**Background**

A university rescue team searches damaged buildings and trains on indoor test courses with stairs, rubble and loose concrete. It needs a remotely driven tracked rescue robot with an arm, to go in where people can't, look for casualties, and handle small objects and valves. An operator drives it by radio from outside.

**Goals**

- Climb stairs and ramps of up to 45 degrees, and a single concrete step 350 mm high, without help.
- Drive at 0.7 m/s or more on the flat.
- Hold 2 kg in the gripper at the arm's full reach.
- Grip objects up to 80 mm across, and reach handles 1.1 m above the floor.
- Show the operator casualties by sight, body heat and breath, and map the rooms it passes through.
- Work for half an hour of mixed driving and handling on one charge.

**Constraints**

- It passes an opening 650 mm wide.
- Two people carry it, so it weighs no more than 50 kg.
- The drives run from the team's 22.2 V lithium packs, 46 x 140 x 44 mm.
- Step edges and stones must not catch it by the belly or the sides.
- Dust and grit are everywhere. It doesn't have to work in water.
- One blow on a stop button cuts power to every drive. The robot must then stay where it is on a 45 degree slope, and the operator must still see and hear it.
- Two robots a year are built, in a university machine shop that works in metal plate and bar. The shop can't lay up composites, and this number doesn't justify casting or injection tools.

**Design reasoning**

## What the slope and the step ask

I start with a working budget of 38 kg. The pieces add up to about 44.3 kg by estimate, so I size everything on 44.3 kg, or 435 N.

- **Slope, 45 degrees:** 435 x 0.71 / 2 = 154 N per track. On a stair's edge the belt can bear where it bends round a wheel, so I take the lugs' radius of 90 mm: 13.8 N m.
- **Step, 350 mm:** something must reach over the edge and then lift the nose.
- **One limb pushing alone:** half the weight, 217 N, on its end.
- **A fall on one corner:** I take seven times the weight, 3 kN.
- **Arm:** 20 N in the gripper, held out level.

## Four flippers and a narrow spine

| Question | Chosen | Alternative | Why it loses |
|---|---|---|---|
| Getting up the step | A tracked flipper at each corner | Flippers at the front only | With the nose on the step the body stands at about 45 degrees, and nothing lifts the tail |
| Body | 64 mm spine between two 150 mm tracks | 200 mm box between the same tracks | About 717 mm wide, so it misses the opening and drags a bare belly |
| Flipper drive | Servo beside the axle, 2:1 spur gears | Servo in line with the axle | 44.7 N m against 76 needed, and it blocks the shaft to the flipper's belt |
| Elbow drive | Servo at the elbow | Servo at the shoulder, with a belt | Saves 3.7 N m at the shoulder, but adds a belt drive along the arm |

The flippers are 348.5 mm from axle to axle. Raised 66 degrees, the tip's underside stands 90 + 318 - 58 = 350 mm high. With the tracks flat on the floor, anything shorter than 318 mm can't lie on the step even when upright.

Motors, drivers, computer and power board go inside the track loops. At the ends and underneath, fixed parts stay inside the belts' backs, which run 79.5 mm from the axles: the side plates end at 76.5 mm and the spine's skid at 77.5 mm. Wheels and polyethylene rails back the lower run, so a step's edge meets supported rubber.

## Tracks that hold when power goes

Each track has a 200 W gearmotor of 21:1 and a 28:56 spur stage. At 19:1 it would give 14.2 N m at its rating, too little for the slope above about 45 kg. The driver limits the peak to 42 N m, for which the belts are tensioned. A spring-applied brake of 0.6 N m acts through 42:1 and holds 25 N m at the wheels. The T10 belts have moulded lugs. Two jack screws lift a shoe under each upper run to tension them.

One 17 mm shaft at each corner turns with two track wheels and the flipper's wheel, so the flipper belts run with the tracks and need no motor.

## Flippers round a turning shaft

The flipper's gear and hub are one piece, running on a hollow stub axle with the shaft inside. The servo's pinion has its own bearing, so the servo gives torque only. A sealed cover keeps grease in and grit out.

At the tip, a pulley turns on a fixed axle. Two eccentric bushes hold the axle and tension the belt.

## What each axis has in hand

The arm has a 440 mm upper arm, and 250 mm along the forearm from elbow to wrist. Base, shoulder and elbow use the same servo as the flippers.

| Axis | Needed, N m | Available, N m |
|---|---|---|
| Track | 13.8 | 15.8 rated, 42 peak |
| Flipper | 217 N x 0.3485 m = 76 | 85 rated, 133 peak |
| Base, on a 45 degree slope | about 34 | 44.7 |
| Shoulder | 21 from payload, about 42 in all | 44.7 |
| Elbow | about 18 | 44.7 |
| Wrist pitch | about 8.6 | 9.7 |
| Wrist yaw, hand aside | about 6.8 | 7.5 |
| Wrist roll, 2 kg held 50 mm off axis | 1.0 | 1.7 |

A crossed roller ring takes the base's tilting moment. Shoulder and elbow are held on both sides, by the servo's horn and by an idler bearing. Two ball bearings carry the hand on its roll axis.

The upper arm's tube is 30 x 2 mm: 42 N m over 1,155 mm3 gives 36 MPa. Its dowel holes lie on the neutral axis.

Each finger moves on parallel 80 mm links, so the pads stay parallel. Its servo gives 1.7 / 0.08 = 21 N. Holding 2 kg by friction alone then needs a coefficient of 0.48, which rubber gives on dry, clean surfaces. That is with the fingers side by side; with one finger under the load, its servo spends nearly all its rated force on the weight and has little left for gripping. Dust lowers the friction, so a self-locking screw must drive each finger with 42 N, which asks for only 0.24 and holds without power.

## Pieces for two robots a year

| Pieces | Material | Process | What it asks of the shape |
|---|---|---|---|
| Walls, side plates, cheeks, flipper plates | 6061-T6, 3 to 5 mm | Laser, then milled or reamed seats | Flat outlines; bearing seats cut in one set-up |
| Skid floor, trays, yaw fork, deck | 5052-H32 | Laser; all but the deck bent or rolled | Open bends |
| Track and flipper wheels | 6061-T6 | Turned, milled, broached | Recesses open to the faces |
| Large gears, stub axles | 7075-T6 | Turned; gears hobbed | Clear run-out for the hob |
| Motor and flipper pinions | 16MnCr5, case-hardened | Turned, hobbed, ground | Fits ground after hardening |
| Drive shafts; idler shafts | C45; 7075-T6 | Turned, milled | Keyways with the round ends of a 5 mm cutter |
| Covers, bays, guides, tip pulleys, mounts | PA12 | Nylon powder printing | Thin ribbed walls; undercuts are free |
| Rails | HDPE | Milled | Flat blocks |
| Lugs | Natural rubber | Pressed in a two-plate mould | Sloping sides |

Lugs are the one moulded family: 122 per robot, 244 a year. Nothing is cast, injected or laid up. The shop works in metal, so the printing must be ordered outside.

I buy belts, bearings, servos, gearmotors, drivers, computer, radio and sensors. The sensors are a laser scanner, cameras, a thermal camera and a carbon dioxide sensor.

## Leads, air and the stop

Two motor packs in parallel feed a 70 A fuse and two 100 A contactors in series. Their leads are joined in one plug at equal charge, and from then on the packs are charged and changed as a pair. The stop button's head stands 22 mm higher than the packs, and a blow on it drops both contactors. The computer, radio and cameras have their own 14.8 V pack and stay alive.

Arm leads cross the base joint in a conduit 510 mm long, where the base's full range needs 490 mm. Each further joint has a loop. A filtered fan sends about 3 l/s through the spine and computer; 35 W warms that air by 10 K.

## Assembly and access

The spine walls are built first with motors, bays and shafts, then joined. Belts slide on from the sides, followed by the outer wheels and the complete side plates. Deck, flippers and arm follow.

The boards draw out through side hatches, each tray by a long M3 screw turned into a nut in its front; a bent pull tab would stand 24 mm out from the side. Each flipper servo's lead unplugs there, so a side plate comes off with nothing cut.

The cheeks on the turntable and at the upper arm's ends are reamed together with the plates they are screwed to. These are marked sets and can't be swapped between robots.

## Against the brief

- **45 degree slope:** the drive needs 13.8 of 15.8 N m rated before belt friction, with 42 at peak, and the motors' heat on a long ramp is to be tested; grip to be tested too, as a smooth 45 degree ramp needs a friction coefficient of 1.
- **350 mm step:** the flippers reach it; the climb is to be tested.
- **Speed:** not shown. 95 rpm at 76.4 mm gives 0.76 m/s, but at the motors' 24 V; in proportion, 22.2 V leaves 0.70. Their speed at light load and low charge has to be worked out, and if it falls short, a faster winding fitted, with drivers for the higher current it takes at the same torque.
- **2 kg at full reach:** missed with any safe margin: the arm's joints carry it by calculation, but with only 6 % in hand at the shoulder on estimated masses, so this is to be tested. So is the grip, with the fingers side by side. The shoulder must get a 2:1 gear stage, for 85 N m at half the speed. A gear as large as the flippers' would strike the deck as the base turns, so this one must be smaller, with steel teeth, and its room has to be worked out. The brakes and finger screws asked for here also load the wrist, which has only 1.1 N m in hand in pitch and 0.7 in yaw; both drives must be worked out again with that mass.
- **80 mm objects, 1.1 m height:** met, 100 mm, and 242 + 1,042 = 1,284 mm with arm and hand upright. At a handle 1.1 m up, the hand points about 20 degrees upward. Valves get 1.7 N m from the wrist's roll; what they need must be asked of the team.
- **Casualties and mapping:** sensors fitted; performance to be tested, as is the radio's reach through walls.
- **Half an hour:** to be tested. One pack's 115 Wh would allow 231 W on average, and the tracks alone take 2 x 10 A x 22.2 V = 444 W at their rating. Half an hour of that takes 222 Wh, so there are two motor packs. With a fifth left in them to spare the cells, the two give about 185 Wh, or 370 W on average, which is enough only if the tracks seldom work at their rating.
- **650 mm opening:** met, 581 mm over the shafts' end screws.
- **50 kg:** met by estimate at 44.3 kg as modelled, though over my own budget. The changes still asked for may add 5.7 kg at most, and their mass has still to be worked out. At 50 kg the slope takes 15.6 of the tracks' 15.8 N m, and belt friction has to come out of the peak. One flipper pushing alone then needs 245 N x 0.3485 m = 85 N m, which is all of its rating.
- **22.2 V packs:** met; the holders' pockets are 47 x 141 mm.
- **Catching on edges:** met underneath for step edges, as the skid lies 2 mm or more inside the belts' backs. A stone under 70 mm wide can reach it between the tracks; whether the robot slides off is to be tested. Gear covers and stays stand out from the sides, which are to be tested in rubble. The stays' edges slope at 45 degrees. Missed at the gear covers, which stand 32 mm out with steep walls: they need sloping edges, and the room for these round the gears has to be worked out.
- **Dust:** track and flipper gears are enclosed, which is to be tested. Missed at the wrist, whose gear pair is open and whose small servos are unsealed. The gear pair, the shoulder's new gears and the finger screws need covers, and the small servos sealed cases; the room for them has to be worked out. The other servos and the track motors aren't specified as sealed, so their makers must confirm it.
- **Stop:** the tracks' brakes hold 25 against 13.8 N m, with the lugs' grip to be tested, and cameras and microphone stay on. Missed with the body raised or the arm out, as flippers and arm have no brakes: a raised body settles, the loaded hand sinks at an estimated 0.3 m/s, and the fingers let go. Every flipper and arm servo, base and wrist included, must have a spring-applied brake; its size and mass have to be worked out.

Other weak spots are the tension shoes, which wear at top speed, and the flippers, whose tips may give under side load. Both stay open: the shoes' life has to be measured, and the flipper plates' stress worked out. A 3 kN fall across a flipper's tip puts 1,046 N m on its gears, or about 1,200 MPa in their teeth, which would break. Each flipper needs a slipping clutch, which isn't in the model yet; its size and room have to be worked out.

None of the changes still asked for is in the model that follows. It can't be released for building until the brakes, finger screws, shoulder gears and the wrist drives that carry them are in; the rest must follow before its first search.

design.py (build123d, millimetres) builds the pieces and their assembly, and ends with product, the parts list, where each made piece names the folder of its shop programs. Its other words: bodies: what moves as one, the first standing still; joins: how the copies of a body hold; joints: a tree, each at 0 in the pose drawn; loops: pins that close a linkage; couples: gears, screws, belts and cables; cables: drawn only; order: each copy with the way it comes from, and how far; show: about six seconds of the product at work; yearly: how many are made in a year; spec: the ratings, loads, sizes and flows of such a product; drives: what moves each axis; tools: tool points with their payload; tolerances: datums, sizes and fits that matter, by piece. Part 1 of 5:

FILE: design.py
"""Tracked rescue robot: two full-width tracks, four flippers, a six-axis arm and a parallel gripper.

x points forward and y to the robot's left."""
import math
from collections import defaultdict
from contextlib import contextmanager

from build123d import *


# ---------------------------------------------------------------- pose
FLIPPER_ANGLE = {"front right": 0, "front left": 7.5, "rear right": 210, "rear left": 225}
SHOULDER_ANGLE = 20  # upper arm above rearward
FOREARM_ANGLE = 8.5
HAND_ANGLE = -12
CRANK_ANGLE = 32
CLIMB_ANGLE, CLIMB_LIFT = 18, 356
STEP, STEP_EDGE = (400, 420, 423.25), 195

# ---------------------------------------------------------------- screws
PITCH = {2.5: 0.45, 3: 0.5, 4: 0.7, 5: 0.8}
CLEAR = {2.5: 2.9, 3: 3.4, 4: 4.5, 5: 5.5}
PILOT = {2.2: 1.7, 2.9: 2.3}  # tapping screws in plastics
SINK = {4: 8.96}  # ISO 10642
CLINCH_HOLE = 4.2  # self-clinching nuts and standoffs, M3
LEAD_IN, SEAT_EDGE, PRESS, PLASTIC_PRESS = 0.5, 0.3, 0.01, 0.08
LOCK_WASHER = (5.3, 9, 0.6)  # bore, outside, thickness
# Screws in metal are set with medium threadlocker

# ---------------------------------------------------------------- tracks (T10 belts)
WHEELBASE = 499.5
PIVOT_X = WHEELBASE / 2
CORD = 0.9  # the belts' cords lie this far outside the wheels
WHEEL_TEETH, TIP_TEETH = 48, 28
WHEEL_R, TIP_R = 75.5, 43.6
BELT_T, TOOTH_H, TOOTH_ROOT, TOOTH_TIP = 4, 2.5, 5.3, 3.5
GROOVE_R, GROOVE_DEPTH, GROOVE_FLANK = 2.3, 3.4, 25
LUG_H, LUG_BASE, LUG_TOP, LUG_BED = 10.5, 18, 11, 0.3
MAIN_BELT_Y, MAIN_BELT_W, MAIN_BELT_TEETH, MAIN_LUGS = 35, 150, 148, 25
MAIN_BELT_MID = MAIN_BELT_Y + MAIN_BELT_W / 2
FLIPPER_BELT_W, FLIPPER_BELT_TEETH, FLIPPER_LUGS = 40, 108, 18
AXLE_Z = WHEEL_R + BELT_T + LUG_H
WHEEL_W, WHEEL_RIM_R, WHEEL_WEB, WHEEL_HUB_D = 36, 70, 3, 28
WHEEL_RECESS = (WHEEL_W - WHEEL_WEB) / 2
WHEEL_HOLES, WHEEL_HOLE_D, WHEEL_HOLE_PCD = 6, 39, 89
V_GUIDE, V_GUIDE_PLAY = (6, 3.3, 4), 0.25  # K6: foot, tip, height. Two on each main belt run between its wheels
# A main belt slides on with 1 +- 0.9 of slack. Two jack screws then lift a shoe under its upper run, by 4 to 15 for that slack and
# 270 N of pretension, half the peak pull; the whole lift of 17 takes up 2.6.
SHOE_X, SHOE_LIFT, SHOE_R, SHOE_LEAD, SHOE_HALF, SHOE_T, SHOE_L = -194, 10.5, 60, 7, 13, 5, 151.6  # lead: its crown, ahead of its bar
TENSION_BAR, TENSION_BAR_L, JACK_Y, JACK_L = 10, 163.5, 78.5, 25
CROWN_V = WHEEL_R - TOOTH_H + SHOE_LIFT
SLOT_V = 60  # the floor of the tension bar's slots

# ---------------------------------------------------------------- frame; (x, v): v is the height above the axles
WALL_Y, SIDE_Y, PLATE_T = 28, 186, 4
SIDE_OUT = SIDE_Y + PLATE_T
LOOP_W = SIDE_Y - WALL_Y - PLATE_T
LOOP_MID = SIDE_Y - LOOP_W / 2
# All that is fixed stays inside the belts' backs (79.5), and wheels and rails back the whole lower run, so that a step's edge meets rubber:
# side plates and gear covers by 3 or more, the spine's skid by 2 at its tail and by 15 at its belly.
END_R, RIM_R, BELLY_V, BELLY_HALF, BELLY_BEND = 76.5, 74.5, -61, 195, 30  # rim and belly: of the spine's walls
SIDE_TOP, SIDE_BOTTOM, SIDE_REAR_BOTTOM, SIDE_HORN = 75, -55, -64, 82  # horn: beside the tension bar's slot
POCKET_DEPTH, POCKET_R, SIDE_POCKET = 2.5, 7, (54, 30, 150)  # behind the gear covers: radius, width, degrees
DECK_V, BASE_V = 104, 94
RUN_V = WHEEL_R - TOOTH_H - 0.2  # what backs the belt's teeth
RAIL_T, RAIL_TOP, RAIL_HALF, RAIL_END_R, RAIL_WAIST = 15, -40, 256, 10, -51  # waist: under the flippers' servos
RAIL_SCREWS, RAIL_SINK, RAIL_ACCESS_D = [(k * x, -48) for k in (-1, 1) for x in (85, 207, 235)], 3, 10
RAIL_POCKET = (150, 20, 10)  # in its hidden face: length, height, depth
CROSS_BAR_D = 12
RAIL_BARS = [(k * 75, RAIL_TOP + CROSS_BAR_D / 2) for k in (-1, 1)]  # the rails bear on them
TOP_BARS = [(k * 104, 60) for k in (-1, 1)]
TRAY_T, TRAY_HALF, TRAY_FRONT, TRAY_PLAY = 2, 56, (136, 6.5), 0.4  # front: width, top
PULL_AT = (48, 25)  # a nut in the tray's front: a long screw, in place of the short one that shuts it, draws the tray out
HATCH_TOP, TRAY_SCREWS = 5, [(-63, -12), (63, -12)]
# On a tray y points outward. The computer stands near the hatch, which leaves 47 for the plugs on its inner face.
COMPUTER, COMPUTER_PLATE, COMPUTER_Y, POWER_BOARD_Y = (88, 104, 38), (110, 100), 22, 4
COMPUTER_FEET = [(x * 50, y * 45) for x in (-1, 1) for y in (-1, 1)]
STANDOFFS = [(x, y + COMPUTER_Y) for x, y in COMPUTER_FEET] + [(-50, -60), (50, -60)]
STANDOFF_H = 6
COMPUTER_PORTS = {name: (14 * (k % 6) - 35, 11 + 14 * (k // 6)) for k, name in enumerate((
    "scanner", "rear right", "power board", "front right", "camera", "supply", "rear left", "radio", "fan", "CAN", "front left", "arm"))}
BAY_T, BAY_L, BAY_HALF, BAY_TOP, RUNNER_LIP = 2, LOOP_W - 0.2, 62, 52, 3
BAY_SCREWS, BAY_GROMMET_AT = [(k * (BAY_HALF + 3), v) for k in (-1, 1) for v in (-16, 22)], (5, 68)  # grommet: v, and from the wall
# The leads of a flipper's servo and Hall switch end in a socket, on a block of the side plate that slides into a notch of the bay.
LEAD_V, LEAD_IN_BY, LEAD_NOTCH, LEAD_LAP, LEAD_FOOT, LEAD_BLOCK_SCREWS = 16, 20, 21, 3, 7, [(73, -5), (73, 5)]
LEAD_SOCKET_D, LEAD_SOCKET_L, LEAD_PLUG = 16, 10, (20, 20)  # plug: where its lead leaves it
VENT, VENT_PITCH, VENTS, VENT_Z = (3.5, 26), 6, 13, 25  # slots in the computer's tray, before its blower's mouth
CONTACTORS, CONTACTOR, CONTACTOR_FOOT, CONTACTOR_SCREWS = [(172, 45), (172, -17)], (40, 50), (18, 60, 4), [(0, -25), (0, 25)]  # on the left wall
CONTACTOR_AXIS, STUD_X, STUD_Y = 21, 48, 9
DRIVER_AT, DRIVER_EARS = (0, 31), [(-36, 0), (36, 0)]
WALL_WINDOWS, WALL_WINDOW_D = [(-30, -12), (30, -12)], 40  # from the spine into the bays
SPINE_BAR, SPINE_SCREW_Y, FLOOR_T, FLOOR_END = 12, 12, 3, 184
J1_X, BASE_BAR_X = 255, 41
DECK_BARS = [(x, DECK_V - SPINE_BAR / 2) for x in (-130, -25, 185)]
BASE_BARS = [(J1_X + k * BASE_BAR_X, BASE_V - SPINE_BAR / 2) for k in (-1, 1)]
FLOOR_BARS = [(x, BELLY_V + SPINE_BAR / 2) for x in (-175, 175)]
LEVEL_BARS = DECK_BARS + BASE_BARS + FLOOR_BARS
SPINE_OUTLINE = [(-PIVOT_X, 0, RIM_R), *((k * BELLY_HALF, BELLY_V - BELLY_BEND, -BELLY_BEND) for k in (-1, 1)), (PIVOT_X, 0, RIM_R),
                 (299, BASE_V - 7, 7), (205, BASE_V + 4, -4), (196, DECK_V - 4, 4), (-232, DECK_V - 3, 3)]
SPINE_W, TAIL_BAR_BACK = 2 * (WALL_Y + PLATE_T), 16  # the tail's bar, from the skid's upper end
# Pockets in the walls' inner faces: sectors between spokes round each bearing, and fields that keep clear of the bars and the motor.
WALL_SECTOR, WALL_SECTORS = [(20, -6), (58, -28), (65, 0), (58, 28), (20, 6)], {"front": range(-60, 181, 60), "rear": range(0, 241, 60)}
WALL_FIELDS = [[(120, -50), (161, -50), (161, 88), (120, 88)], [(-88, 45), (-31, 45), (-31, 88), (-88, 88)], [(-19, 45), (88, 45), (88, 88), (-19, 88)],
               [(-163, -50), (-96, -50), (-96, 8), (-118, 8), (-163, -35)]]
CAP_T, CAP_W, CAP_CHEEK_T = 2.5, 2 * WALL_Y - 0.4, 2
NOSE_SCREWS, TAIL_SCREWS, TAIL_PEG = [(191, -53), (303, 76)], [(-191, -53), (-112, 28)], (-220, 82)  # their heads clear the belts
PEG_D, PEG_HOLE, PEG_L = 4, 4.2, 3.5
NOSE_CAMERA_X = 290

# ---------------------------------------------------------------- deck
DECK_T, DECK_REAR, DECK_FRONT, TONGUE_END, TONGUE_HALF = 2, -35, 198, -233.5, SPINE_W / 2  # the tongue stays clear of the lifted lugs
DECK_Z = AXLE_Z + DECK_V + DECK_T
KEY_NOTCH = 7  # in the tongue's edge, over each inner jack screw
EDGE_BAR, EDGE_BAR_ENDS, EDGE_BAR_SCREWS = 10, (-30, 190), (0, 80, 170)
EDGE_BAR_V = DECK_V + DECK_T + EDGE_BAR / 2
STAY_T, STAY_SLOPE = 4, 2.5  # slope: of the outer edges, so that stones slide off
LONG_STAY_TOP_X, LONG_STAY_ANGLE, LONG_STAY_HOLES, LONG_STAY_W = -14, -81, (0, 48, 95), 20
SHORT_STAY_X, SHORT_STAY_HOLES, SHORT_STAY_W = 150, (0, 43), 14
PACK, PACK_X, PACK_Y, PACK_SCREW_Y = (46, 140, 44), 58, 99, 74.5
SECOND_PACK_X, TWIN_LEAD_D = 5, 5.5  # the second motor pack, behind the first; cores of 5 mm2, two in each pole of their plug
HOLDER_FLOOR, HOLDER_H, STRAP_W, STRAP_T = 5, 20, 20, 1.5
HOLDER_SCREWS = [(0, -PACK_SCREW_Y), (0, PACK_SCREW_Y)]
GROMMET_X, GROMMET_D, GLAND_X, GLAND_D = -2, 20, 74, 25  # for the stop button's lead, and the arm's conduit
# Each pack's socket: x, body, flange, height over the deck, and its screws' distance from the middle. QS8 for the motors, XT60E for the computer.
PACK_SOCKETS = {"Motor pack socket": (22, (13, 26), (19, 44), 20, 17.5), "Pack socket": (43, (8.5, 16), (16, 34), 16, 12.5)}
FAN_X, FAN, FAN_T, FAN_BOLTS, FAN_HOLE, FILTER_T = 157, 40, 20, 32, 37, 5  # under the deck, with its filter on top
FUSE_X, FUSE_D = 125, 12
MAIN_FUSE_X, MAIN_FUSE, MAIN_FUSE_SCREWS = -75, (56, 24, 20), [(-20, 0), (20, 0)]  # under the deck
# The stop button stands on the wide deck, with its head 22 above the packs, where a palm meets nothing else.
STOP_AT, STOP_D, POD_W, POD_H, POD_T, POD_SCREWS = (-5, 128), 16, 40, 50, 2.5, [(-14, 14), (14, -14)]
REST_X, REST_T, REST_FOOT, REST_SCREWS = 102, 14, 8, [(0, -23), (0, 23)]
STOW_ANGLE = 12  # of the upper arm on its rest; the forearm's tail then just clears the tower
TOWER_X, TOWER_H, TOWER_W, TOWER_FOOT = -170, 51, 40, (68, 52)
TOWER_SCREWS = [(x * 29, y * 20) for x in (-1, 1) for y in (-1, 1)]
SCANNER_SCREWS = [(-11, -11), (11, 11)]
RADIO_AT, RADIO_ANGLE, RADIO_D, RADIO_SEAT_T, RADIO_SCREWS = (32, -130, 57), 12.5, 30, 10, [(0, -9), (0, 9)]

# ---------------------------------------------------------------- track and flipper drives; lengths along y
MODULE, GEAR_TEETH, PINION_TEETH, BACKLASH = 2.5, 56, 28, 0.14
CENTRES = MODULE * (GEAR_TEETH + PINION_TEETH) / 2
GEAR_W, GEAR_HOLES, PINION_W, PINION_HOLES = 8, (36, 82), 10, (14, 40)  # of the tracks; holes: diameter, circle
FLIPPER_GEAR_W, FLIPPER_WEB, FLIPPER_RECESS = 12, 6, (36, 60)  # tooth roots bear 75 MPa at 65 N m, and 150 at the servo's peak
SERVO_LINE = {"front": 171, "rear": -9}  # from the pivot to the flipper's servo
MOTOR_LINE = 24
MOTOR_D, MOTOR_L, MOTOR_PILOT, MOTOR_PCD, MOTOR_SHAFT = 52, 152, 32, 42, 12
SERVO, SERVO_L, SERVO_BOLTS, REGISTER_D, REGISTER_H = 54, 118, 44, 38, 2
HORN_D, HORN_H, HORN_PCD, HORN_PILOT, HORN_HOLE = 34, 8, 24, 10, REGISTER_D + 0.5
HORN_PIN_DEPTH, PINION_PIN_L = 7.5, 22  # three dowels stand on the floors of each horn's holes, and share its torque with the screws
HORN_PIN_HOLE = 4.15  # in what a horn drives: room for the places of its dowels, filled with retaining compound
IDLER_D, IDLER_L = 12, 13
IDLER_SPACER_D, IDLER_PLAY = 14.5, 0.5  # the spacer meets only the inner ring of an F6801 bearing
SHAFT_D, SHAFT_PLAY, COLLAR_D = 17, 0.02, 21
SPACER_D, SPACER_L, WASHER_D, WASHER_T = 20, 4, 20, 3
KEY, KEY_DEPTH, KEYWAY_TO, WHEEL_KEY_L, GEAR_KEY_L = 5, 3, 10.8, 28, 14  # DIN 6885
MOTOR_KEY, MOTOR_KEYWAY_TO, MOTOR_KEY_L = 4, 7.8, 20  # DIN 6885
DRIVE_GEAR_Y, DRIVE_HUB_L, MOTOR_PINION_Y = 24, 16, 28.5  # their outer faces
MOTOR_HUB_D, MOTOR_HUB_L, MOTOR_TEETH_Z = 24, 20.5, 4
WHEEL_Y = (50, 134, 239)  # two under the main belt, between its rails, and one in the flipper
V_GUIDE_Y = WHEEL_Y[1] - MAIN_BELT_MID - V_GUIDE_PLAY - V_GUIDE[0] / 2
SHAFT_END = 283.8
STUB_Y, STUB_FLANGE_D, STUB_PCD, STUB_NECK, STUB_D, STUB_END = 179, 66, 54, 39, 35, 226.5
STUB_BEARING_Y, HUB_BEARING_Y, CIRCLIP_Y = 181, (194, 216), 223
GEAR_Y, HUB_D, HUB_PCD, HUB_SPIGOT = 195, 70, 61, 52
GEAR_HOLE_D, GEAR_HOLE_PCD, MAGNET_R, MAGNET_HOLE = 22, 96, 52, 6.1
# A flipper's pinion runs on a bearing of its own, in the plane of its teeth, so that the servo gives torque only.
SERVO_PINION_W, PINION_WEB, PINION_BORE, PINION_BEARING_Y, HORN_SPACER_D = 14, 4, 14, 196.5, 33
PINION_STUB_NECK, PINION_STUB_FLANGE_D, PINION_STUB_FACE = 44, 74, 193.5
HALL_AT, HALL_HOLE = (48, 20), (78, 31.5)
COVER_H, COVER_T, COVER_LOBE_R, COVER_WAIST, COVER_EAR_T = 32, 2.5, 44, (75.8, 51.7, -15), 4
COVER_SCREWS = [(75, 44.5), (75, -44.5), (156, 0)]
SEAL_D, SEAL_W, SEAL_BARB = 80, 7, 1

# bore, outside, width, flange diameter, flange width
BEARINGS = {"6803": (17, 26, 5, 0, 0), "6903": (17, 30, 7, 0, 0), "6804": (20, 32, 7, 0, 0), "6807": (35, 47, 7, 0, 0), "6808": (40, 52, 7, 0, 0),
            "F6803": (17, 26, 5, 28, 1), "F6801": (12, 21, 5, 23, 1), "F6900": (10, 22, 6, 25, 1.5)}
SEAT = {name: sizes[1] - (PLASTIC_PRESS if name == "F6900" else PRESS) for name, sizes in BEARINGS.items()}  # K7 in metal

# ---------------------------------------------------------------- flippers
FLIPPER_L = 348.5  # T10-1080 on 48 and 28 teeth
INNER_Y, INNER_T, POST_L, OUTER_T = 228, 4, 50, 3
POST_Y = INNER_Y + INNER_T
OUTER_Y = POST_Y + POST_L
FLIPPER_MID = POST_Y + POST_L / 2
INNER_ROOT_R, OUTER_ROOT_R, PLATE_TIP_R, TIP_HOLE = 62, 40, 44, (30, 8)  # hole: beyond the axle, diameter
POSTS, POST_D = [(102, 33), (102, -33), (296, 31), (296, -31)], 10
TIP_AXLE_D, TIP_W, TIP_FLANGE_R, TIP_FLANGE_T = 10, 46, 47, 2.5  # flanges and plates stay inside the belt's back (47.6)
# The tip's axle sits in two eccentric bushes, which are turned with a spanner to tension the belt, by up to 6 of its length. A hit of 3 kN
# turns each with 2.3 N m, against 13 of its clamp (4 kN, 20 MPa on the plate); even unclamped it frees only 3 of belt, where 7.9 let it jump.
BUSH_THROW, BUSH_SPIGOT, BUSH_SPIGOT_L, BUSH_HEX, BUSH_HEX_T, AXLE_HOLE = 1.5, 16, 3.8, 22, 2, 10.1
BUSH_AT = (FLIPPER_L, BUSH_THROW)
TIP_COLLAR_D, TIP_COLLAR_L, TIP_COLLAR_RECESS, TIP_NECK_D = 26, 4, (20, 1), 13  # recess: diameter, depth
RING_D, RING_SPIGOT, RING_PCD, RING_T = 44, 30, 37, 3
GUIDE_ENDS, GUIDE_T, GUIDE_LIP, GUIDE_WEB, GUIDE_RIB, GUIDE_BAYS = (90, 288), 3, 5, 1.5, 2, 7

# ---------------------------------------------------------------- arm
BASE_D, BASE_T, BASE_RELIEF, BASE_RIM = 100, 6, 72, 2
ROLLER_BORE, ROLLER_SPLIT, ROLLER_D, ROLLER_H, ROLLER_INNER_PCD, ROLLER_OUTER_PCD, ROLLER_SINK = 35, 66, 95, 15, 45, 83, 4.4  # RU66
BASE_Z = AXLE_Z + BASE_V
TABLE_Z = BASE_Z + BASE_T + ROLLER_H + 1
TABLE_L, TABLE_T, TABLE_SCREWS, TABLE_PINS, COUNTERBORE = 80, 10, (-22, 0, 22), (-33, 33), (8, 4.5)
PIN_D, PIN_L, PIN_DEPTH = 4, 12, 8.5  # dowels that carry the cheeks' torque
SADDLE, SADDLE_WAY, SADDLE_SCREWS = (10, 24, 9), (11, 6), [(0, -8.5), (0, 8.5)]
CONDUIT_D, GLAND_H = 21.2, 24  # corrugated, NW 17
CLAMP_X, CLAMP_W, CLAMP_FOOT, CLAMP_SCREWS = -20, 12, 4, [(0, -17.5), (0, 17.5)]
SHOULDER_X, SHOULDER_Z = 335, 242
CHEEK_T, FORK_HALF = 5, SERVO_L / 2 + HORN_H
UPPER_ARM_L, TUBE_OFFSET, TUBE_D, TUBE_WALL = 440, 14, 30, 2
CROSS_T, CROSS_H, CROSS_HOLE, CROSS_SCREWS, CROSS_PINS = 10, 46, 22, (-7, 7), (-17, 17)
CROSS_AT = {"shoulder": 112, "elbow": 42}
TUBE_L = UPPER_ARM_L - sum(CROSS_AT.values()) - 2 * CROSS_T
SOCKET_D, SOCKET_L, SOCKET_PCD, SOCKET_NECK, DOWEL_D, DOWEL_AT = 46, 36, 38, 40, 6, 28
DOWEL_HOLE, PIN_HOLE = DOWEL_D - 2 * PRESS, PIN_D - 2 * PRESS
# Cables: 10 mm2; a track motor's; 2 x 1.5 mm2 with the RS-485 pair; 2 x 0.5 mm2 with a data pair.
PACK_LEAD_D, MOTOR_LEAD_D, SERVO_LEAD_D, LEAD_D = 6.5, 8, 7, 5
TUBE_LEADS, CABLE_TIES = ((69, SERVO_LEAD_D), (89, LEAD_D), (106, LEAD_D)), (70, 190)  # leads: degrees round the tube; ties: along it
FOLDED = 15  # least angle between upper arm and forearm
BOX, BOX_WALL, BOX_V, BOX_ENDS, FORE_T = 25, 2, 42, (-115, 208), 3
FORE_HALF = BOX / 2 + FORE_T
FOREARM_Y = FORK_HALF + FORE_HALF
TIES, TIE_D = [(-27, BOX_V), (27, BOX_V)], 12
FORK_BOLTS, TAIL_BOLT = [(145, BOX_V), (185, BOX_V)], (-103, BOX_V)
CRUSH_D, FORE_SADDLES = 9, (-55, 150)
COVER_POSTS, COVER_POST_D, FORE_COVER_T = [(68, -20), (93, 3), (180, -20)], 8, 2
TAIL_CAMERA_AT, TAIL_WALL = (-72, -26), 6

# ---------------------------------------------------------------- wrist and hand
WRIST_AT, WRIST_HUB_R = (250, BOX_V), 18
WRIST_MODULE, WRIST_TEETH, WRIST_PINION_TEETH, WRIST_BACKLASH, WRIST_LINE = 1, 64, 32, 0.08, 232
WRIST_CENTRES = WRIST_MODULE * (WRIST_TEETH + WRIST_PINION_TEETH) / 2
PITCH_SERVO, PITCH_SERVO_L, PITCH_BOLTS, PITCH_HORN_D, PITCH_HORN_H, PITCH_HORN_PCD, PITCH_PILOT = 42, 78, 34, 26, 6, 18, 8
WRIST_PINION_Z, WRIST_PINION_W = PITCH_HORN_H - FORE_HALF, 9
WRIST_HOLE_D, WRIST_HOLE_PCD = 12, 40
JOURNAL_D, JOURNAL_PCD, BUSH_D, BUSH_FLANGE = 20, 13, 23, (30, 1)
# width, length, depth, axis to nose, disc diameter, disc height, disc bolt circle
YAW_SERVO = (40, 65, 48, 20, 26, 2.5, 20)
SMALL_SERVO = (28.5, 46.5, 34, 11.25, 20, 3, 14)
SMALL_REGISTER, SMALL_PILOT = (22, 1.5), (6, 2)  # diameter and height of the rim round a small servo's horn, and of the horn's boss
YAW_SIDE_HOLES = [(x, z) for x in (-8, -32) for z in (-14, 14)]
SMALL_FACE_HOLES = [(x, y) for x in (8, -17, -31) for y in (-11, 11)]
SMALL_TAIL_HOLES = [(y, 7) for y in (-9, 9)]
WRIST_HALF, WRIST_CHEEK_T = YAW_SERVO[0] / 2, 3
YAW_AT = (60, 64)
YAW_TAIL = YAW_AT[0] + YAW_SERVO[3] - YAW_SERVO[1]
YAW_SCREWS = [(YAW_AT[0] + x, YAW_AT[1] + z) for x, z in YAW_SIDE_HOLES]
FORK_T, FORK_BEND, FORK_W, FORK_WEB, FORK_EYE = 4, 5, 32, 35, 8
FORK_GAP = YAW_SERVO[2] + 2 * YAW_SERVO[5]
ROLL_SCREWS = [(y, -x) for x, y in SMALL_FACE_HOLES[:4]]  # across and up, on the fork's web
ROLL_X = FORK_WEB + SMALL_SERVO[2] / 2
ROLL_TOP = SMALL_SERVO[1] - SMALL_SERVO[3]
ROLL_FACE, HOUSING_T, HOUSING_SINK = FORK_WEB + SMALL_SERVO[2], SMALL_SERVO[5] + 2 * BEARINGS["6804"][2], 5
WRIST_CAP_R, WRIST_CAP_H, CHIN_CAMERA_AT, CHIN_W = 28, 9, (44, -36), 30
THERMAL_AT, STALK_CAMERA_AT, STALK_CAMERA_ANGLE = (17, 68), (108, 119), -5
CAMERA_SCREWS = [(0, -8), (0, 8)]
CARRIER_T, HOOD_AT, HOOD, HOOD_WALL, HOOD_SCREWS = 4, (-2, 116), (72, 54, 24), 2, [(-31.5, 0), (31.5, 0)]
HAND_BOARD, HAND_BOARD_HOLES, HAND_BOARD_LIFT = (54, 46), [(x * 23, y * 19) for x in (-1, 1) for y in (-1, 1)], 4
POWER_BOARD, BOARD_T, USB_HUB = (110, 140), 1.6, (46, 22, 5)
POWER_BOARD_HOLES = [(x, y - POWER_BOARD_Y) for x, y in STANDOFFS]
GAS_AT, CLIP_AT = (-42, 52), (6, 52)
OUTLETS = ("base", "shoulder", "elbow", "wrist", "left driver", "right driver", "front right", "front left", "rear left", "rear right")
OUTLET_PITCH, OUTLET_Y = 9, -54.5
POWER_PLUGS = {"plus": (8, -8), "minus": (28, 8), "stop": (21.25, 31), "contactors": (39.15, 23), "computer": (36.55, 50),
               **{name: (OUTLET_PITCH * (k - 4.5), OUTLET_Y) for k, name in enumerate(OUTLETS)}}
HAND_PLUGS = {"arm": (-8.75, -17), "servos": (-10, 18), "hub": (8, 18), "cameras": (10, -17)}
PALM_X, PALM_T, PALM_H, PALM_SCREWS = ROLL_FACE + HOUSING_T + 0.5, 10, 56, (-15, 15)
PALM_SPIGOT, PALM_SPIGOT_R, PALM_COUNTERBORE = PALM_X - ROLL_FACE - SMALL_SERVO[5], BEARINGS["6804"][0] / 2 - 0.01, (5, 9)
HAND_T, PALM_HALF = 2, SMALL_SERVO[2] / 2
LINK_HALF = PALM_HALF + SMALL_SERVO[5]
CRANK_AT, ROCKER_STEP, LINK_L, LINK_W, LINK_POST_D = (132, 14.5), (24, -7), 80, 11, 6
ROCKER_AT = (CRANK_AT[0] + ROCKER_STEP[0], CRANK_AT[1] + ROCKER_STEP[1])
FINGER_SERVO_SCREWS = [(CRANK_AT[0] + x, k * (CRANK_AT[1] + y)) for x, y in (SMALL_FACE_HOLES[2], SMALL_FACE_HOLES[5]) for k in (-1, 1)]
FINGER_W, FINGER_TIP, FINGER_FACE, FINGER_SCREWS = 35, 105, -34, [(73, -27), (84, -27)]
PAD_L, PAD_T, FULL_GAP = 26, 3, 100


# ================================================================ drawing helpers
FLIP = Rot(180, 0, 0)
LOW = (Align.CENTER, Align.CENTER, Align.MIN)
HIGH = (Align.CENTER, Align.CENTER, Align.MAX)


def polar(r, angle, about=(0, 0)):
    return about[0] + r * math.cos(math.radians(angle)), about[1] + r * math.sin(math.radians(angle))


def bolt_circle(pcd, count, start=0, about=(0, 0)):
    return [polar(pcd / 2, start + 360 * k / count, about) for k in range(count)]


def bolt_square(side, angle=0, about=(0, 0)):
    return bolt_circle(side * math.sqrt(2), 4, 45 + angle, about)


def turned(points, angle, about=(0, 0)):
    """Points turned by an angle and moved to a place."""
    return [polar(y, angle + 90, polar(x, angle, about)) for x, y in points]


def tangent(x0, y0, r0, x1, y1, r1):
    """The angle at which a band looks outward, as it runs anticlockwise from one circle to the next."""
    return math.degrees(math.atan2(y1 - y0, x1 - x0) - math.acos((r0 - r1) / math.hypot(x1 - x0, y1 - y0))) % 360


def outline(*circles):
    """The face inside a band laid anticlockwise round circles (x, y, r); a negative r is a hollow corner."""
    runs = []
    for (x0, y0, r0), (x1, y1, r1) in zip(circles, circles[1:] + circles[:1]):
        out = tangent(x0, y0, r0, x1, y1, r1)
        runs.append((out, polar(r0, out, (x0, y0)), polar(r1, out, (x1, y1))))
    with BuildSketch() as band:
        with BuildLine():
            for (x, y, r), before, after in zip(circles, runs[-1:] + runs, runs):
                sweep = (after[0] - before[0]) % 360 - (360 if r < 0 else 0)
                ThreePointArc(before[2], polar(r, before[0] + sweep / 2, (x, y)), after[1])
                Line(after[1], after[2])
        make_face()
    return band.sketch


def grown(circles, by):
    return outline(*((x, y, r + by) for x, y, r in circles))


def chamfered(profile):
    """The corners of a turned profile: (r, z), or (r, z, c) for one that is chamfered by c."""
    points = []
    for before, (r, z, *size), after in zip(profile[-1:] + profile, profile, profile[1:] + profile[:1]):
        for to in (before, after) if size else ():
            share = size[0] / math.dist((r, z), to[:2])
            points.append((r + (to[0] - r) * share, z + (to[1] - z) * share))
        points += [] if size else [(r, z)]
    return points


def half_section(profile):
    with BuildSketch(Plane.XZ) as half:
        Polygon(*chamfered(profile), align=None)
    return half.sketch


def sleeve_profile(bore, outside, length, edge=0.3):
    return [(bore / 2, 0, edge), (outside / 2, 0, edge), (outside / 2, length, edge), (bore / 2, length, edge)]


def rod_profile(d, length):
    return [(0, 0), (d / 2, 0, LEAD_IN), (d / 2, length, LEAD_IN), (0, length)]


def holes(points, d, plane=Plane.XY, depth=None):
    """Round holes at points of a plane: right through, or to a depth under it."""
    with Locations(*(plane.location * Pos(x, y) for x, y in points)):
        Cylinder(d / 2, depth or 1000, align=HIGH if depth else Align.CENTER, mode=Mode.SUBTRACT)


def tapped(points, m, plane, depth):
    """Blind threads, with the tapping drill three pitches deeper."""
    holes(points, m, plane, depth)
    holes(points, m - PITCH[m], plane, depth + 3 * PITCH[m])


def countersunk(points, m, plane, depth=None):
    holes(points, CLEAR[m], plane, depth)
    with Locations(*(plane.location * Pos(x, y) for x, y in points)):
        Cone(m / 2, SINK[m] / 2, (SINK[m] - m) / 2, align=HIGH, mode=Mode.SUBTRACT)


def seats(points, d, start, end):
    """Holes with a fit, with a lead-in on both faces."""
    holes(points, d)
    with Locations(*(at * Pos(x, y * way) for at, way in ((top(end).location, 1), (under(start).location, -1)) for x, y in points)):
        Cone(d / 2 - SEAT_EDGE, d / 2 + SEAT_EDGE, 2 * SEAT_EDGE, align=HIGH, mode=Mode.SUBTRACT)


def top(z):
    return Plane.XY.offset(z)


def under(z=0):
    """A face that looks down; its y is the piece's -y."""
    return Plane((0, 0, z), x_dir=(1, 0, 0), z_dir=(0, 0, -1))


def flank(y):
    """A face that looks along y, away from the middle; its x is the piece's x."""
    return Plane((0, y, 0), x_dir=(1, 0, 0), z_dir=(0, y, 0))


def keyway(width, to, both=False):
    with BuildSketch(under(-100)) as slot:
        Rectangle(to * (1 + both), width, align=(Align.CENTER if both else Align.MIN, Align.CENTER))
    extrude(slot.sketch, amount=-500, mode=Mode.SUBTRACT)


def tip_radius(module, teeth):
    return module * (teeth / 2 + 1)


def tooth_gaps(module, teeth, backlash):
    """The gaps of a 20 degree involute gear that has a tooth on +x."""
    pitch_r, angle = module * teeth / 2, math.radians(20)
    base_r, root_r, past_r = pitch_r * math.cos(angle), pitch_r - 1.25 * module, pitch_r + 1.1 * module
    involute = lambda a: math.tan(a) - a
    half = lambda r: math.degrees((math.pi * module / 2 + backlash) / (2 * pitch_r) - involute(angle) + involute(math.acos(base_r / r)))
    start_r = max(base_r, root_r + 0.3 * module)
    with BuildSketch() as gap:
        with BuildLine():
            for k in (-1, 1):
                ThreePointArc(*(polar(r, k * half(r)) for r in (start_r, pitch_r, past_r)))
                Line(polar(start_r, k * half(start_r)), polar(root_r, k * half(start_r) * 0.6))
            Line(*(polar(root_r, k * half(start_r) * 0.6) for k in (-1, 1)))
            Line(*(polar(past_r, k * half(past_r)) for k in (-1, 1)))
        make_face()
    with BuildSketch() as gaps:
        with PolarLocations(0, teeth, 180 / teeth):
            add(gap.sketch)
    return gaps.sketch


def belt_groove(radius):
    """The groove of a T10 wheel, on +x."""
    root = (radius - GROOVE_DEPTH + GROOVE_R, 0)
    return outline((*root, GROOVE_R), *((*polar(6.5, k * GROOVE_FLANK, root), GROOVE_R) for k in (-1, 1)))


def belt_grooves(radius, teeth):
    groove = belt_groove(radius)
    with BuildSketch() as grooves:
        with PolarLocations(0, teeth):
            add(groove)
    return grooves.sketch


def belt_stations(wheels, count, rise):
    """Evenly spaced places round a belt, x along it and y outward, at a height above its wheels; only the upper run passes the middle ones."""
    places = []
    for k in range(count):
        sign, passed = (1, wheels) if 2 * k <= count else (-1, [wheels[0], wheels[-1]])
        outs = [180, *(tangent(*far, *near) for near, far in zip(passed, passed[1:])), 0]
        marks = [(*wheel, out) for wheel, *ends in zip(passed, outs, outs[1:]) for out in ends]
        cord = [polar(r + CORD, out, (x, y)) for x, y, r, out in marks]
        lengths = [math.radians(a[3] - b[3]) * (a[2] + CORD) or math.dist(p, q) for a, b, p, q in zip(marks, marks[1:], cord, cord[1:])]
        s = sum(lengths) * 2 * min(k, count - k) / count
        for start, end, length in zip(marks, marks[1:], lengths):
            if s <= length + 1e-6:
                break
            s -= length
        x, y, r, out = (a + (b - a) * s / length for a, b in zip(start, end))
        x, y = polar(r + rise, out, (x, y))
        places.append(Location((x, sign * y, 0), sign * out - 90))
    return places


MAIN_LOOP = [(0, 0, WHEEL_R), (PIVOT_X + SHOE_X + SHOE_LEAD, CROWN_V - SHOE_R, SHOE_R + TOOTH_H), (WHEELBASE, 0, WHEEL_R)]
FLIPPER_LOOP = [(0, 0, WHEEL_R), (FLIPPER_L, 0, TIP_R)]
PIVOTS = {"front": (PIVOT_X, 0), "rear": (-PIVOT_X, 0)}
MOTOR_AT = polar(CENTRES, MOTOR_LINE, PIVOTS["rear"])
PITCH_SERVO_AT = polar(WRIST_CENTRES, WRIST_LINE, WRIST_AT)
TAIL_SLOPE, BELLY_SLOPE = tangent(*SPINE_OUTLINE[-1], *SPINE_OUTLINE[0]), tangent(*SPINE_OUTLINE[0], *SPINE_OUTLINE[1])
SKID_END = polar(SPINE_OUTLINE[-1][2], TAIL_SLOPE, SPINE_OUTLINE[-1][:2])
TAIL_BAR = turned([(-SPINE_BAR / 2, TAIL_BAR_BACK)], TAIL_SLOPE, SKID_END)[0]
SPINE_BARS = LEVEL_BARS + [TAIL_BAR]
# The floor's outer face at each of its bars.
FLOOR_SEATS = [Plane((*polar(SPINE_BAR / 2 + FLOOR_T, angle, bar), 0), x_dir=(0, 0, 1), z_dir=(*polar(1, angle), 0))
               for bar, angle in ((FLOOR_BARS[0], -90), (FLOOR_BARS[1], -90), (TAIL_BAR, TAIL_SLOPE))]
FLOOR_SCREWS = [(-SPINE_SCREW_Y, 0), (SPINE_SCREW_Y, 0)]
LONG_STAY_SCREWS = [polar(s, LONG_STAY_ANGLE, (LONG_STAY_TOP_X, EDGE_BAR_V)) for s in LONG_STAY_HOLES]
DECK_NUTS = turned(TOWER_SCREWS, 0, (TOWER_X, 0)) + turned(REST_SCREWS, 0, (REST_X, 0))
HORN_PINS = bolt_circle(HORN_PCD, 3, 30)
YAW_HORN_SCREWS = bolt_circle(YAW_SERVO[6], 8)
TUBE_CABLES = [polar((TUBE_D + d) / 2, angle) for angle, d in TUBE_LEADS]  # up, across
SHORT_STAY_SCREWS = [(SHORT_STAY_X, EDGE_BAR_V - s) for s in SHORT_STAY_HOLES]


# ================================================================ frame
def tension_slot():
    with BuildSketch() as slot, Locations((SHOE_X, SLOT_V)):
        RectangleRounded(TENSION_BAR + 0.3, DECK_V, 0.5, align=(Align.CENTER, Align.MIN))
    extrude(slot.sketch, amount=PLATE_T, mode=Mode.SUBTRACT)


def make_side_plate():
    waist = [(-198, SIDE_REAR_BOTTOM - 20, -20), (-140, SIDE_REAR_BOTTOM + 15, 15), (-110, SIDE_BOTTOM - 20, -20), (185, SIDE_BOTTOM - 20, -20)]
    crest = [(165, SIDE_TOP + 100, -100), (-140, SIDE_TOP + 100, -100), (SHOE_X, SIDE_HORN - 30, 30)]
    radius, width, span = SIDE_POCKET
    with BuildPart() as plate:
        extrude(outline((-PIVOT_X, 0, END_R), *waist, (PIVOT_X, 0, END_R), *crest), amount=PLATE_T)
        tension_slot()
        with BuildSketch(top(PLATE_T)):
            with BuildLine(mode=Mode.PRIVATE):
                middle = CenterArc((0, 0), radius, -span / 2, span)
            with PolarLocations(PIVOT_X, 2):
                SlotArc(middle, width)
        extrude(amount=-POCKET_DEPTH, mode=Mode.SUBTRACT)
        for end, pivot in PIVOTS.items():
            servo = polar(CENTRES, SERVO_LINE[end], pivot)
            seats([pivot], STUB_NECK, 0, PLATE_T)
            holes(bolt_circle(STUB_PCD, 4, 45, pivot), CLEAR[5])
            seats([servo], PINION_STUB_NECK, 0, PLATE_T)
            holes(bolt_square(SERVO_BOLTS, SERVO_LINE[end], servo), CLEAR[4])
            holes(turned(COVER_SCREWS, SERVO_LINE[end], pivot), 4)
            holes(turned([HALL_HOLE], SERVO_LINE[end], pivot), 5)
        holes(RAIL_BARS + TOP_BARS, CLEAR[5])
        holes([(k * x, LEAD_V + v) for k in (-1, 1) for x, v in LEAD_BLOCK_SCREWS], CLEAR[3])
        holes(LONG_STAY_SCREWS[1:] + SHORT_STAY_SCREWS[1:] + TRAY_SCREWS + RAIL_SCREWS, 4)
        with BuildSketch(), Locations((0, HATCH_TOP)):  # the tray draws out through this hatch
            RectangleRounded(2 * TRAY_HALF + 4, HATCH_TOP - RAIL_TOP + 0.5, 2, align=(Align.CENTER, Align.MAX))
        extrude(amount=PLATE_T, mode=Mode.SUBTRACT)
    return plate.part


def spine_wall():
    """Its screws are sunk where the belt's edge runs along it."""
    with BuildPart() as wall:
        extrude(outline(*SPINE_OUTLINE), amount=PLATE_T)
        tension_slot()
        with BuildSketch() as pockets:
            for corners in WALL_FIELDS + [turned(WALL_SECTOR, angle, PIVOTS[end]) for end, angles in WALL_SECTORS.items() for angle in angles]:
                Polygon(*corners, align=None)
            fillet(pockets.vertices(), POCKET_R)
        extrude(amount=POCKET_DEPTH, mode=Mode.SUBTRACT)
        seats(PIVOTS.values(), SEAT["F6803"], 0, PLATE_T)
        seats([MOTOR_AT], MOTOR_PILOT, 0, PLATE_T)
        holes(bolt_circle(MOTOR_PCD, 4, 45, MOTOR_AT) + RAIL_BARS + TOP_BARS, CLEAR[5])
        countersunk(SPINE_BARS, 4, top(PLATE_T))
        holes(RAIL_SCREWS, 4)
        holes([TAIL_PEG], PEG_HOLE)
        holes(NOSE_SCREWS + TAIL_SCREWS + BAY_SCREWS, CLEAR[3])
        holes(turned(DRIVER_EARS, 0, DRIVER_AT), 3)
        holes(WALL_WINDOWS, WALL_WINDOW_D)
    return wall.part


def make_right_spine_wall():
    return spine_wall()


def make_left_spine_wall():
    right = spine_wall()
    with BuildPart() as wall:
        add(right)
        mirror(about=top(PLATE_T / 2), mode=Mode.REPLACE)
        holes([at for middle in CONTACTORS for at in turned(CONTACTOR_SCREWS, 0, middle)], 4)
    return wall.part


def post(d, length, m, depth):
    """A round post with a thread in each end."""
    with BuildPart() as rod:
        revolve(half_section(rod_profile(d, length)), Axis.Z)
        for end in (top(length), under()):
            tapped([(0, 0)], m, end, depth)
    return rod.part


def make_cross_bar():
    return post(CROSS_BAR_D, LOOP_W, 5, 14)


def make_tension_bar():
    """z = 0 is its top. Its ends slide in slots of spine wall and side plate, and a jack screw in each stands on the slot's floor."""
    with BuildPart() as bar:
        Box(TENSION_BAR, TENSION_BAR_L, TENSION_BAR, align=HIGH)
        holes([(0, -JACK_Y), (0, JACK_Y)], 4)
    return bar.part


def make_tension_shoe():
    """Straddles its bar, and presses on the belt's teeth with 50 N. Its crown is flat enough to bridge them."""
    foot = TENSION_BAR / 2 + 2.5
    with BuildPart() as shoe:
        with BuildSketch(Plane.XZ) as section:
            Polygon((-foot, -7), (foot, -7), (SHOE_HALF, -2), (SHOE_HALF, 2 * SHOE_T), (-SHOE_HALF, 2 * SHOE_T), (-SHOE_HALF, -2), align=None)
            with Locations((SHOE_LEAD, SHOE_T - SHOE_R)):
                Circle(SHOE_R, mode=Mode.INTERSECT)
            fillet(section.vertices().sort_by(Axis.Y)[-2:], 3)
            Rectangle(TENSION_BAR + 0.3, TENSION_BAR, align=(Align.CENTER, Align.MAX), mode=Mode.SUBTRACT)
        extrude(amount=SHOE_L / 2, both=True)
        with BuildSketch(*(Plane.XZ.offset(k * V_GUIDE_Y) for k in (-1, 1))), Locations((SHOE_LEAD, SHOE_T - SHOE_R)):  # the ways of the belt's guides
            Circle(SHOE_R + 1)
            Circle(SHOE_R + TOOTH_H - V_GUIDE[2] - 0.5, mode=Mode.SUBTRACT)
        extrude(amount=V_GUIDE[0] / 2 + 1, both=True, mode=Mode.SUBTRACT)
    return shoe.part


def make_spine_bar():
    with BuildPart() as bar:
        Box(SPINE_BAR, 2 * WALL_Y, SPINE_BAR)
        holes([(0, -SPINE_SCREW_Y), (0, SPINE_SCREW_Y)], 4)
        for k in (-1, 1):
            tapped([(0, 0)], 4, flank(k * WALL_Y), 9.5)
    return bar.part


def spine_band(inner, outer, keep):
    """The part of a band along the walls' rim that lies in a polygon."""
    inside, outside = grown(SPINE_OUTLINE, inner), grown(SPINE_OUTLINE, outer)
    with BuildSketch() as band:
        add(outside)
        add(inside, mode=Mode.SUBTRACT)
        Polygon(*keep, align=None, mode=Mode.INTERSECT)
    return band.sketch

def make_spine_floor():
    """Belly plate and tail skid, rolled round the tracks' gears, 2 clear of their teeth. It lies on the rims of both walls:
    the robot's whole weight on a stone gives 90 MPa, and dents it by 0.15."""
    end = turned([(10, 0), (-10, 0)], TAIL_SLOPE, SKID_END)
    with BuildPart() as floor:
        extrude(spine_band(0, FLOOR_T, [(-340, -90), (FLOOR_END, -90), (FLOOR_END, 0), end[1], end[0], (-340, end[0][1])]), amount=SPINE_W / 2, both=True)
        for seat in FLOOR_SEATS:
            countersunk(FLOOR_SCREWS, 4, seat, FLOOR_T)
    return floor.part


def make_tail_cap():
    """With the skid it cases the tracks' gears, which keeps their grease in and the leads out. Its cheeks shut the tension bars' slots."""
    case = [(*PIVOTS["rear"], RIM_R), (*MOTOR_AT, RIM_R - GEAR_R + PINION_R)]
    outside, inside, room = grown(case, CAP_T), grown(case, 0), grown(SPINE_OUTLINE, -0.2)
    with BuildPart() as cap:
        with BuildSketch():
            add(outside)
            Polygon(PIVOTS["rear"], *(polar(200, angle, PIVOTS["rear"]) for angle in (TAIL_SLOPE - 12, 210, BELLY_SLOPE + 12)), align=None, mode=Mode.SUBTRACT)
            with Locations(*TAIL_SCREWS, TAIL_PEG):
                Circle(5)
            add(inside, mode=Mode.SUBTRACT)
            add(room, mode=Mode.INTERSECT)
        extrude(amount=CAP_W / 2, both=True)
        with BuildSketch(top(-CAP_W / 2), top(CAP_W / 2 - CAP_CHEEK_T)):
            with Locations((SHOE_X, DECK_V - 0.2)):
                Rectangle(TENSION_BAR + 8, DECK_V - SLOT_V + 3, align=(Align.CENTER, Align.MAX))
            with Locations(MOTOR_AT):
                Circle(PINION_R + 0.5, mode=Mode.SUBTRACT)
        extrude(amount=CAP_CHEEK_T)
        with Locations(TAIL_PEG):
            Cylinder(PEG_D / 2, CAP_W + 2 * PEG_L)
        holes(TAIL_SCREWS, PILOT[2.9])
    return cap.part


def make_nose_cap():
    """Its skin lies on the walls' rims, flush with the floor."""
    keep = [(FLOOR_END + 0.5, -90), (340, -90), (340, BASE_V - SPINE_BAR), (FLOOR_END + 0.5, BASE_V - SPINE_BAR)]
    with BuildPart() as cap:
        extrude(spine_band(0, FLOOR_T, keep), amount=SPINE_W / 2, both=True)
        extrude(spine_band(-CAP_T, 0, keep), amount=CAP_W / 2, both=True)
        with BuildSketch():
            with Locations(*NOSE_SCREWS):
                Circle(5)
            with Locations(NOSE_SCREWS[0]):  # the lower boss stands on a rib
                Rectangle(5, NOSE_SCREWS[0][1] - BELLY_V - 1, align=(Align.CENTER, Align.MAX))
        extrude(amount=CAP_W / 2, both=True)
        with BuildSketch():  # the camera's cradle
            with Locations((NOSE_CAMERA_X - 3, 0)):
                Rectangle(37, 34, align=(Align.MIN, Align.CENTER))
            with Locations((NOSE_CAMERA_X, 0)):
                Rectangle(40, 28, align=(Align.MIN, Align.CENTER), mode=Mode.SUBTRACT)
        extrude(amount=15, both=True)
        holes(NOSE_SCREWS, PILOT[2.9])
        holes([(0, 0)], 22, Plane.YZ.offset(PIVOT_X + RIM_R + FLOOR_T), 10)
        holes(CAMERA_SCREWS, CLEAR[2.5], Plane.YZ.offset(NOSE_CAMERA_X), 3)
    return cap.part


def make_slide_rail():
    """Backs an edge of the lower run from axle to axle, beside the wheels."""
    half = [(RAIL_HALF - RAIL_END_R, RAIL_END_R - RUN_V, RAIL_END_R), (240, RAIL_TOP - 7, 7), (200, RAIL_TOP - 7, 7),
            (126, RAIL_WAIST + 6, -6), (112, RAIL_WAIST + 6, -6), (95, RAIL_TOP - 5, 5)]
    with BuildPart() as rail:
        extrude(outline(*half, *((-x, v, r) for x, v, r in reversed(half))), amount=RAIL_T)
        with BuildSketch(top(RAIL_T)), Locations((0, (RAIL_TOP - RUN_V) / 2)):
            SlotOverall(*RAIL_POCKET[:2])
        extrude(amount=-RAIL_POCKET[2], mode=Mode.SUBTRACT)
        holes(RAIL_SCREWS, CLEAR[4])
        holes(RAIL_SCREWS, COUNTERBORE[0], top(RAIL_T), RAIL_SINK)
        with BuildSketch():  # ways to the spine's screws, which also clear the tips of the gear covers' screws
            for bar, boss in zip(FLOOR_BARS, (TAIL_SCREWS[0], NOSE_SCREWS[0])):
                SlotCenterPoint((Vector(bar) + Vector(boss)) / 2, boss, RAIL_ACCESS_D)
        extrude(amount=RAIL_T, mode=Mode.SUBTRACT)
    return rail.part


TRAY_FACE, TRAY_HIGH, TRAY_EARS = LOOP_W / 2 + PLATE_T, TRAY_FRONT[1] - RAIL_TOP, 7


def tray_floor():
    """The flat of the tray, up to its bend; its inner corners are cut back to find the runners."""
    end, lead = 0.5 - LOOP_W / 2, 3
    with BuildSketch() as floor:
        half = [(TRAY_HALF - lead, end), (TRAY_HALF, end + 3 * lead), (TRAY_HALF, TRAY_FACE - TRAY_T)]
        Polygon(*half, *((-x, y) for x, y in reversed(half)), align=None)
    return floor.sketch


def tray_front():
    """From the bend upward; y is the height over the rails."""
    with BuildSketch() as front:
        with Locations((0, TRAY_HIGH)):
            Rectangle(2 * TRAY_HALF, TRAY_HIGH - 2 * TRAY_T, align=(Align.CENTER, Align.MAX))
            RectangleRounded(TRAY_FRONT[0], TRAY_HIGH - TRAY_EARS, 3, align=(Align.CENTER, Align.MAX))
        with Locations(PULL_AT):
            Circle(CLINCH_HOLE / 2, mode=Mode.SUBTRACT)
        with Locations(*((x, v - RAIL_TOP) for x, v in TRAY_SCREWS)):
            Circle(CLEAR[4] / 2, mode=Mode.SUBTRACT)
    return front.sketch


def tray_bend(x, y, z, width, quarter):
    with BuildSketch(Plane.YZ.offset(x)) as bend, Locations((y, z)):
        Circle(2 * TRAY_T)
        Circle(TRAY_T, mode=Mode.SUBTRACT)
        Rectangle(2 * TRAY_T, 2 * TRAY_T, align=quarter, mode=Mode.INTERSECT)
    extrude(bend.sketch, amount=width / 2, both=True)


def make_tray():
    """A drawer for a board: it slides in the bay's runners, its front shuts the hatch, and a long screw in its nut gives a grip."""
    floor, front = tray_floor(), Plane.XZ.offset(-TRAY_FACE - TRAY_T) * tray_front()
    with BuildPart() as tray:
        extrude(floor, amount=TRAY_T, dir=(0, 0, 1))
        extrude(front, amount=TRAY_T, dir=(0, -1, 0))
        tray_bend(0, TRAY_FACE - TRAY_T, 2 * TRAY_T, 2 * TRAY_HALF, (Align.MIN, Align.MAX))
        holes(STANDOFFS, CLINCH_HOLE)
    return tray.part


def vents(z):
    with BuildSketch() as slots, Locations((0, z)), GridLocations(VENT_PITCH, 1, VENTS, 1):
        SlotOverall(VENT[1], VENT[0], rotation=90)
    return slots.sketch


def make_computer_tray():
    plain, slots = make_tray(), Plane.XZ.offset(-TRAY_FACE) * vents(VENT_Z)
    with BuildPart() as tray:
        add(plain)
        extrude(slots, amount=TRAY_T, dir=(0, 1, 0), mode=Mode.SUBTRACT)
    return tray.part


def make_bay():
    """A tunnel from spine wall to side plate: it shuts a tray, a motor driver and their leads off from the track, and guides the tray."""
    # Its inner end is bedded in sealant; the outer one stays dry, and the fan's air keeps dust out of that gap
    half = [(BAY_HALF - 4, RAIL_TOP - BAY_T + 4, 4), (BAY_HALF - 6, 30, 6), (BAY_HALF - 20, BAY_TOP - 6, 6)]
    corners = half + [(-x, v, r) for x, v, r in reversed(half)]
    outside, inside = grown(corners, 0), grown(corners, -BAY_T)
    way_half, way_top = TRAY_HALF + TRAY_PLAY, RAIL_TOP + TRAY_T + TRAY_PLAY
    with BuildPart() as bay:
        extrude(outside, amount=BAY_L)
        with BuildSketch(), Locations(*BAY_SCREWS):
            Circle(4.5)
        extrude(amount=14)
        with BuildSketch():
            add(inside)
            with Locations((0, RAIL_TOP)):  # the runners, whose lips keep a drawn tray from tipping
                Rectangle(2 * BAY_HALF, way_top + BAY_T - RAIL_TOP, align=(Align.CENTER, Align.MIN), mode=Mode.SUBTRACT)
                Rectangle(2 * way_half, way_top - RAIL_TOP, align=(Align.CENTER, Align.MIN))
                Rectangle(2 * (TRAY_HALF - RUNNER_LIP), 10, align=(Align.CENTER, Align.MIN))
        extrude(amount=BAY_L, mode=Mode.SUBTRACT)
        with BuildSketch(Plane.YZ):
            Polygon((way_top - 0.2, BAY_L - 7), (way_top + 1, BAY_L), (way_top - 0.2, BAY_L), align=None)  # lead-in
        extrude(amount=way_half, both=True, mode=Mode.SUBTRACT)
        with Locations((0, RAIL_TOP, 0), (0, RAIL_TOP, BAY_L)):  # it lies on the slide rails
            Box(3 * BAY_HALF, 2 * BAY_T, 2 * RAIL_T + 0.6, align=(Align.CENTER, Align.MAX, Align.CENTER), mode=Mode.SUBTRACT)
        holes([BAY_GROMMET_AT], GROMMET_D, Plane.YZ)
        with BuildSketch(Plane.YZ):  # the lead blocks' notches
            SlotCenterPoint((LEAD_V, LOOP_W), (LEAD_V, LOOP_W - LEAD_IN_BY), LEAD_NOTCH + 0.6)
        extrude(amount=BAY_HALF, both=True, mode=Mode.SUBTRACT)
        holes([(x, -v) for x, v in BAY_SCREWS], PILOT[2.9], under(), 11)
    return bay.part


def make_lead_block():
    """Stands on the side plate, fills a notch of the bay and laps over its rim. Its socket is plugged through the hatch."""
    with BuildPart() as block:
        for x, t, width in ((BAY_HALF - BAY_T, BAY_T + 1, LEAD_NOTCH), (BAY_HALF + 0.3, LEAD_LAP, LEAD_NOTCH + 2 * LEAD_LAP)):
            with BuildSketch(Plane.YZ.offset(x)):
                SlotCenterPoint((0, 0), (0, LEAD_IN_BY), width)
            extrude(amount=t)
        split(bisect_by=Plane.XY)
        with Locations((BAY_HALF + 1, 0)):
            Box(15, LEAD_NOTCH + 2 * LEAD_LAP, LEAD_FOOT, align=(Align.MIN, Align.CENTER, Align.MIN))
        holes([(0, LEAD_IN_BY)], LEAD_SOCKET_D + 0.3, Plane.YZ)
        holes(LEAD_BLOCK_SCREWS, PILOT[2.9])
    return block.part


# ================================================================ deck
def make_deck():
    half = [(TONGUE_END + 3, 3 - TONGUE_HALF, 3), (DECK_REAR - 8, -TONGUE_HALF - 8, -8), (DECK_REAR + 5, 5 - SIDE_OUT, 5), (DECK_FRONT - 5, 5 - SIDE_OUT, 5)]
    with BuildPart() as deck:
        extrude(outline(*half, *((x, -y, r) for x, y, r in reversed(half))), amount=DECK_T)
        for k in (-1, 1):
            holes([(x, k * SPINE_SCREW_Y) for x, _ in DECK_BARS], CLEAR[4])
            holes([(x, k * (SIDE_OUT - EDGE_BAR / 2)) for x in EDGE_BAR_SCREWS], CLEAR[4])
            holes(turned(HOLDER_SCREWS, 0, (PACK_X, k * PACK_Y)), CLEAR[3])
            holes([(SHOE_X, k * TONGUE_HALF)], KEY_NOTCH)
        holes(turned(HOLDER_SCREWS, 0, (SECOND_PACK_X, -PACK_Y)), CLEAR[3])
        holes(DECK_NUTS, CLINCH_HOLE)
        holes([(GROMMET_X, 0), (TOWER_X, 0)], GROMMET_D)
        holes([(GLAND_X, 0)], GLAND_D + 0.3)
        holes(turned(POD_SCREWS, 0, STOP_AT) + turned(MAIN_FUSE_SCREWS, 0, (MAIN_FUSE_X, 0)), CLEAR[3])
        holes([(FUSE_X, 0)], FUSE_D + 0.3)
        holes([(FAN_X, 0)], FAN_HOLE)
        holes(bolt_square(FAN_BOLTS, 0, (FAN_X, 0)), CLEAR[3])
        for x, body, _, _, ears in PACK_SOCKETS.values():
            holes([(x, -ears), (x, ears)], CLEAR[3])
            with BuildSketch(), Locations((x, 0)):
                RectangleRounded(body[0] + 1, body[1] + 1, 1.5)
            extrude(amount=DECK_T, mode=Mode.SUBTRACT)
    return deck.part


def make_edge_bar():
    with BuildPart() as bar:
        with Locations((sum(EDGE_BAR_ENDS) / 2, 0)):
            Box(EDGE_BAR_ENDS[1] - EDGE_BAR_ENDS[0], EDGE_BAR, EDGE_BAR)
        holes([(x, 0) for x in EDGE_BAR_SCREWS], 4)
        holes([(LONG_STAY_TOP_X, 0), (SHORT_STAY_X, 0)], 4, Plane.XZ)
    return bar.part
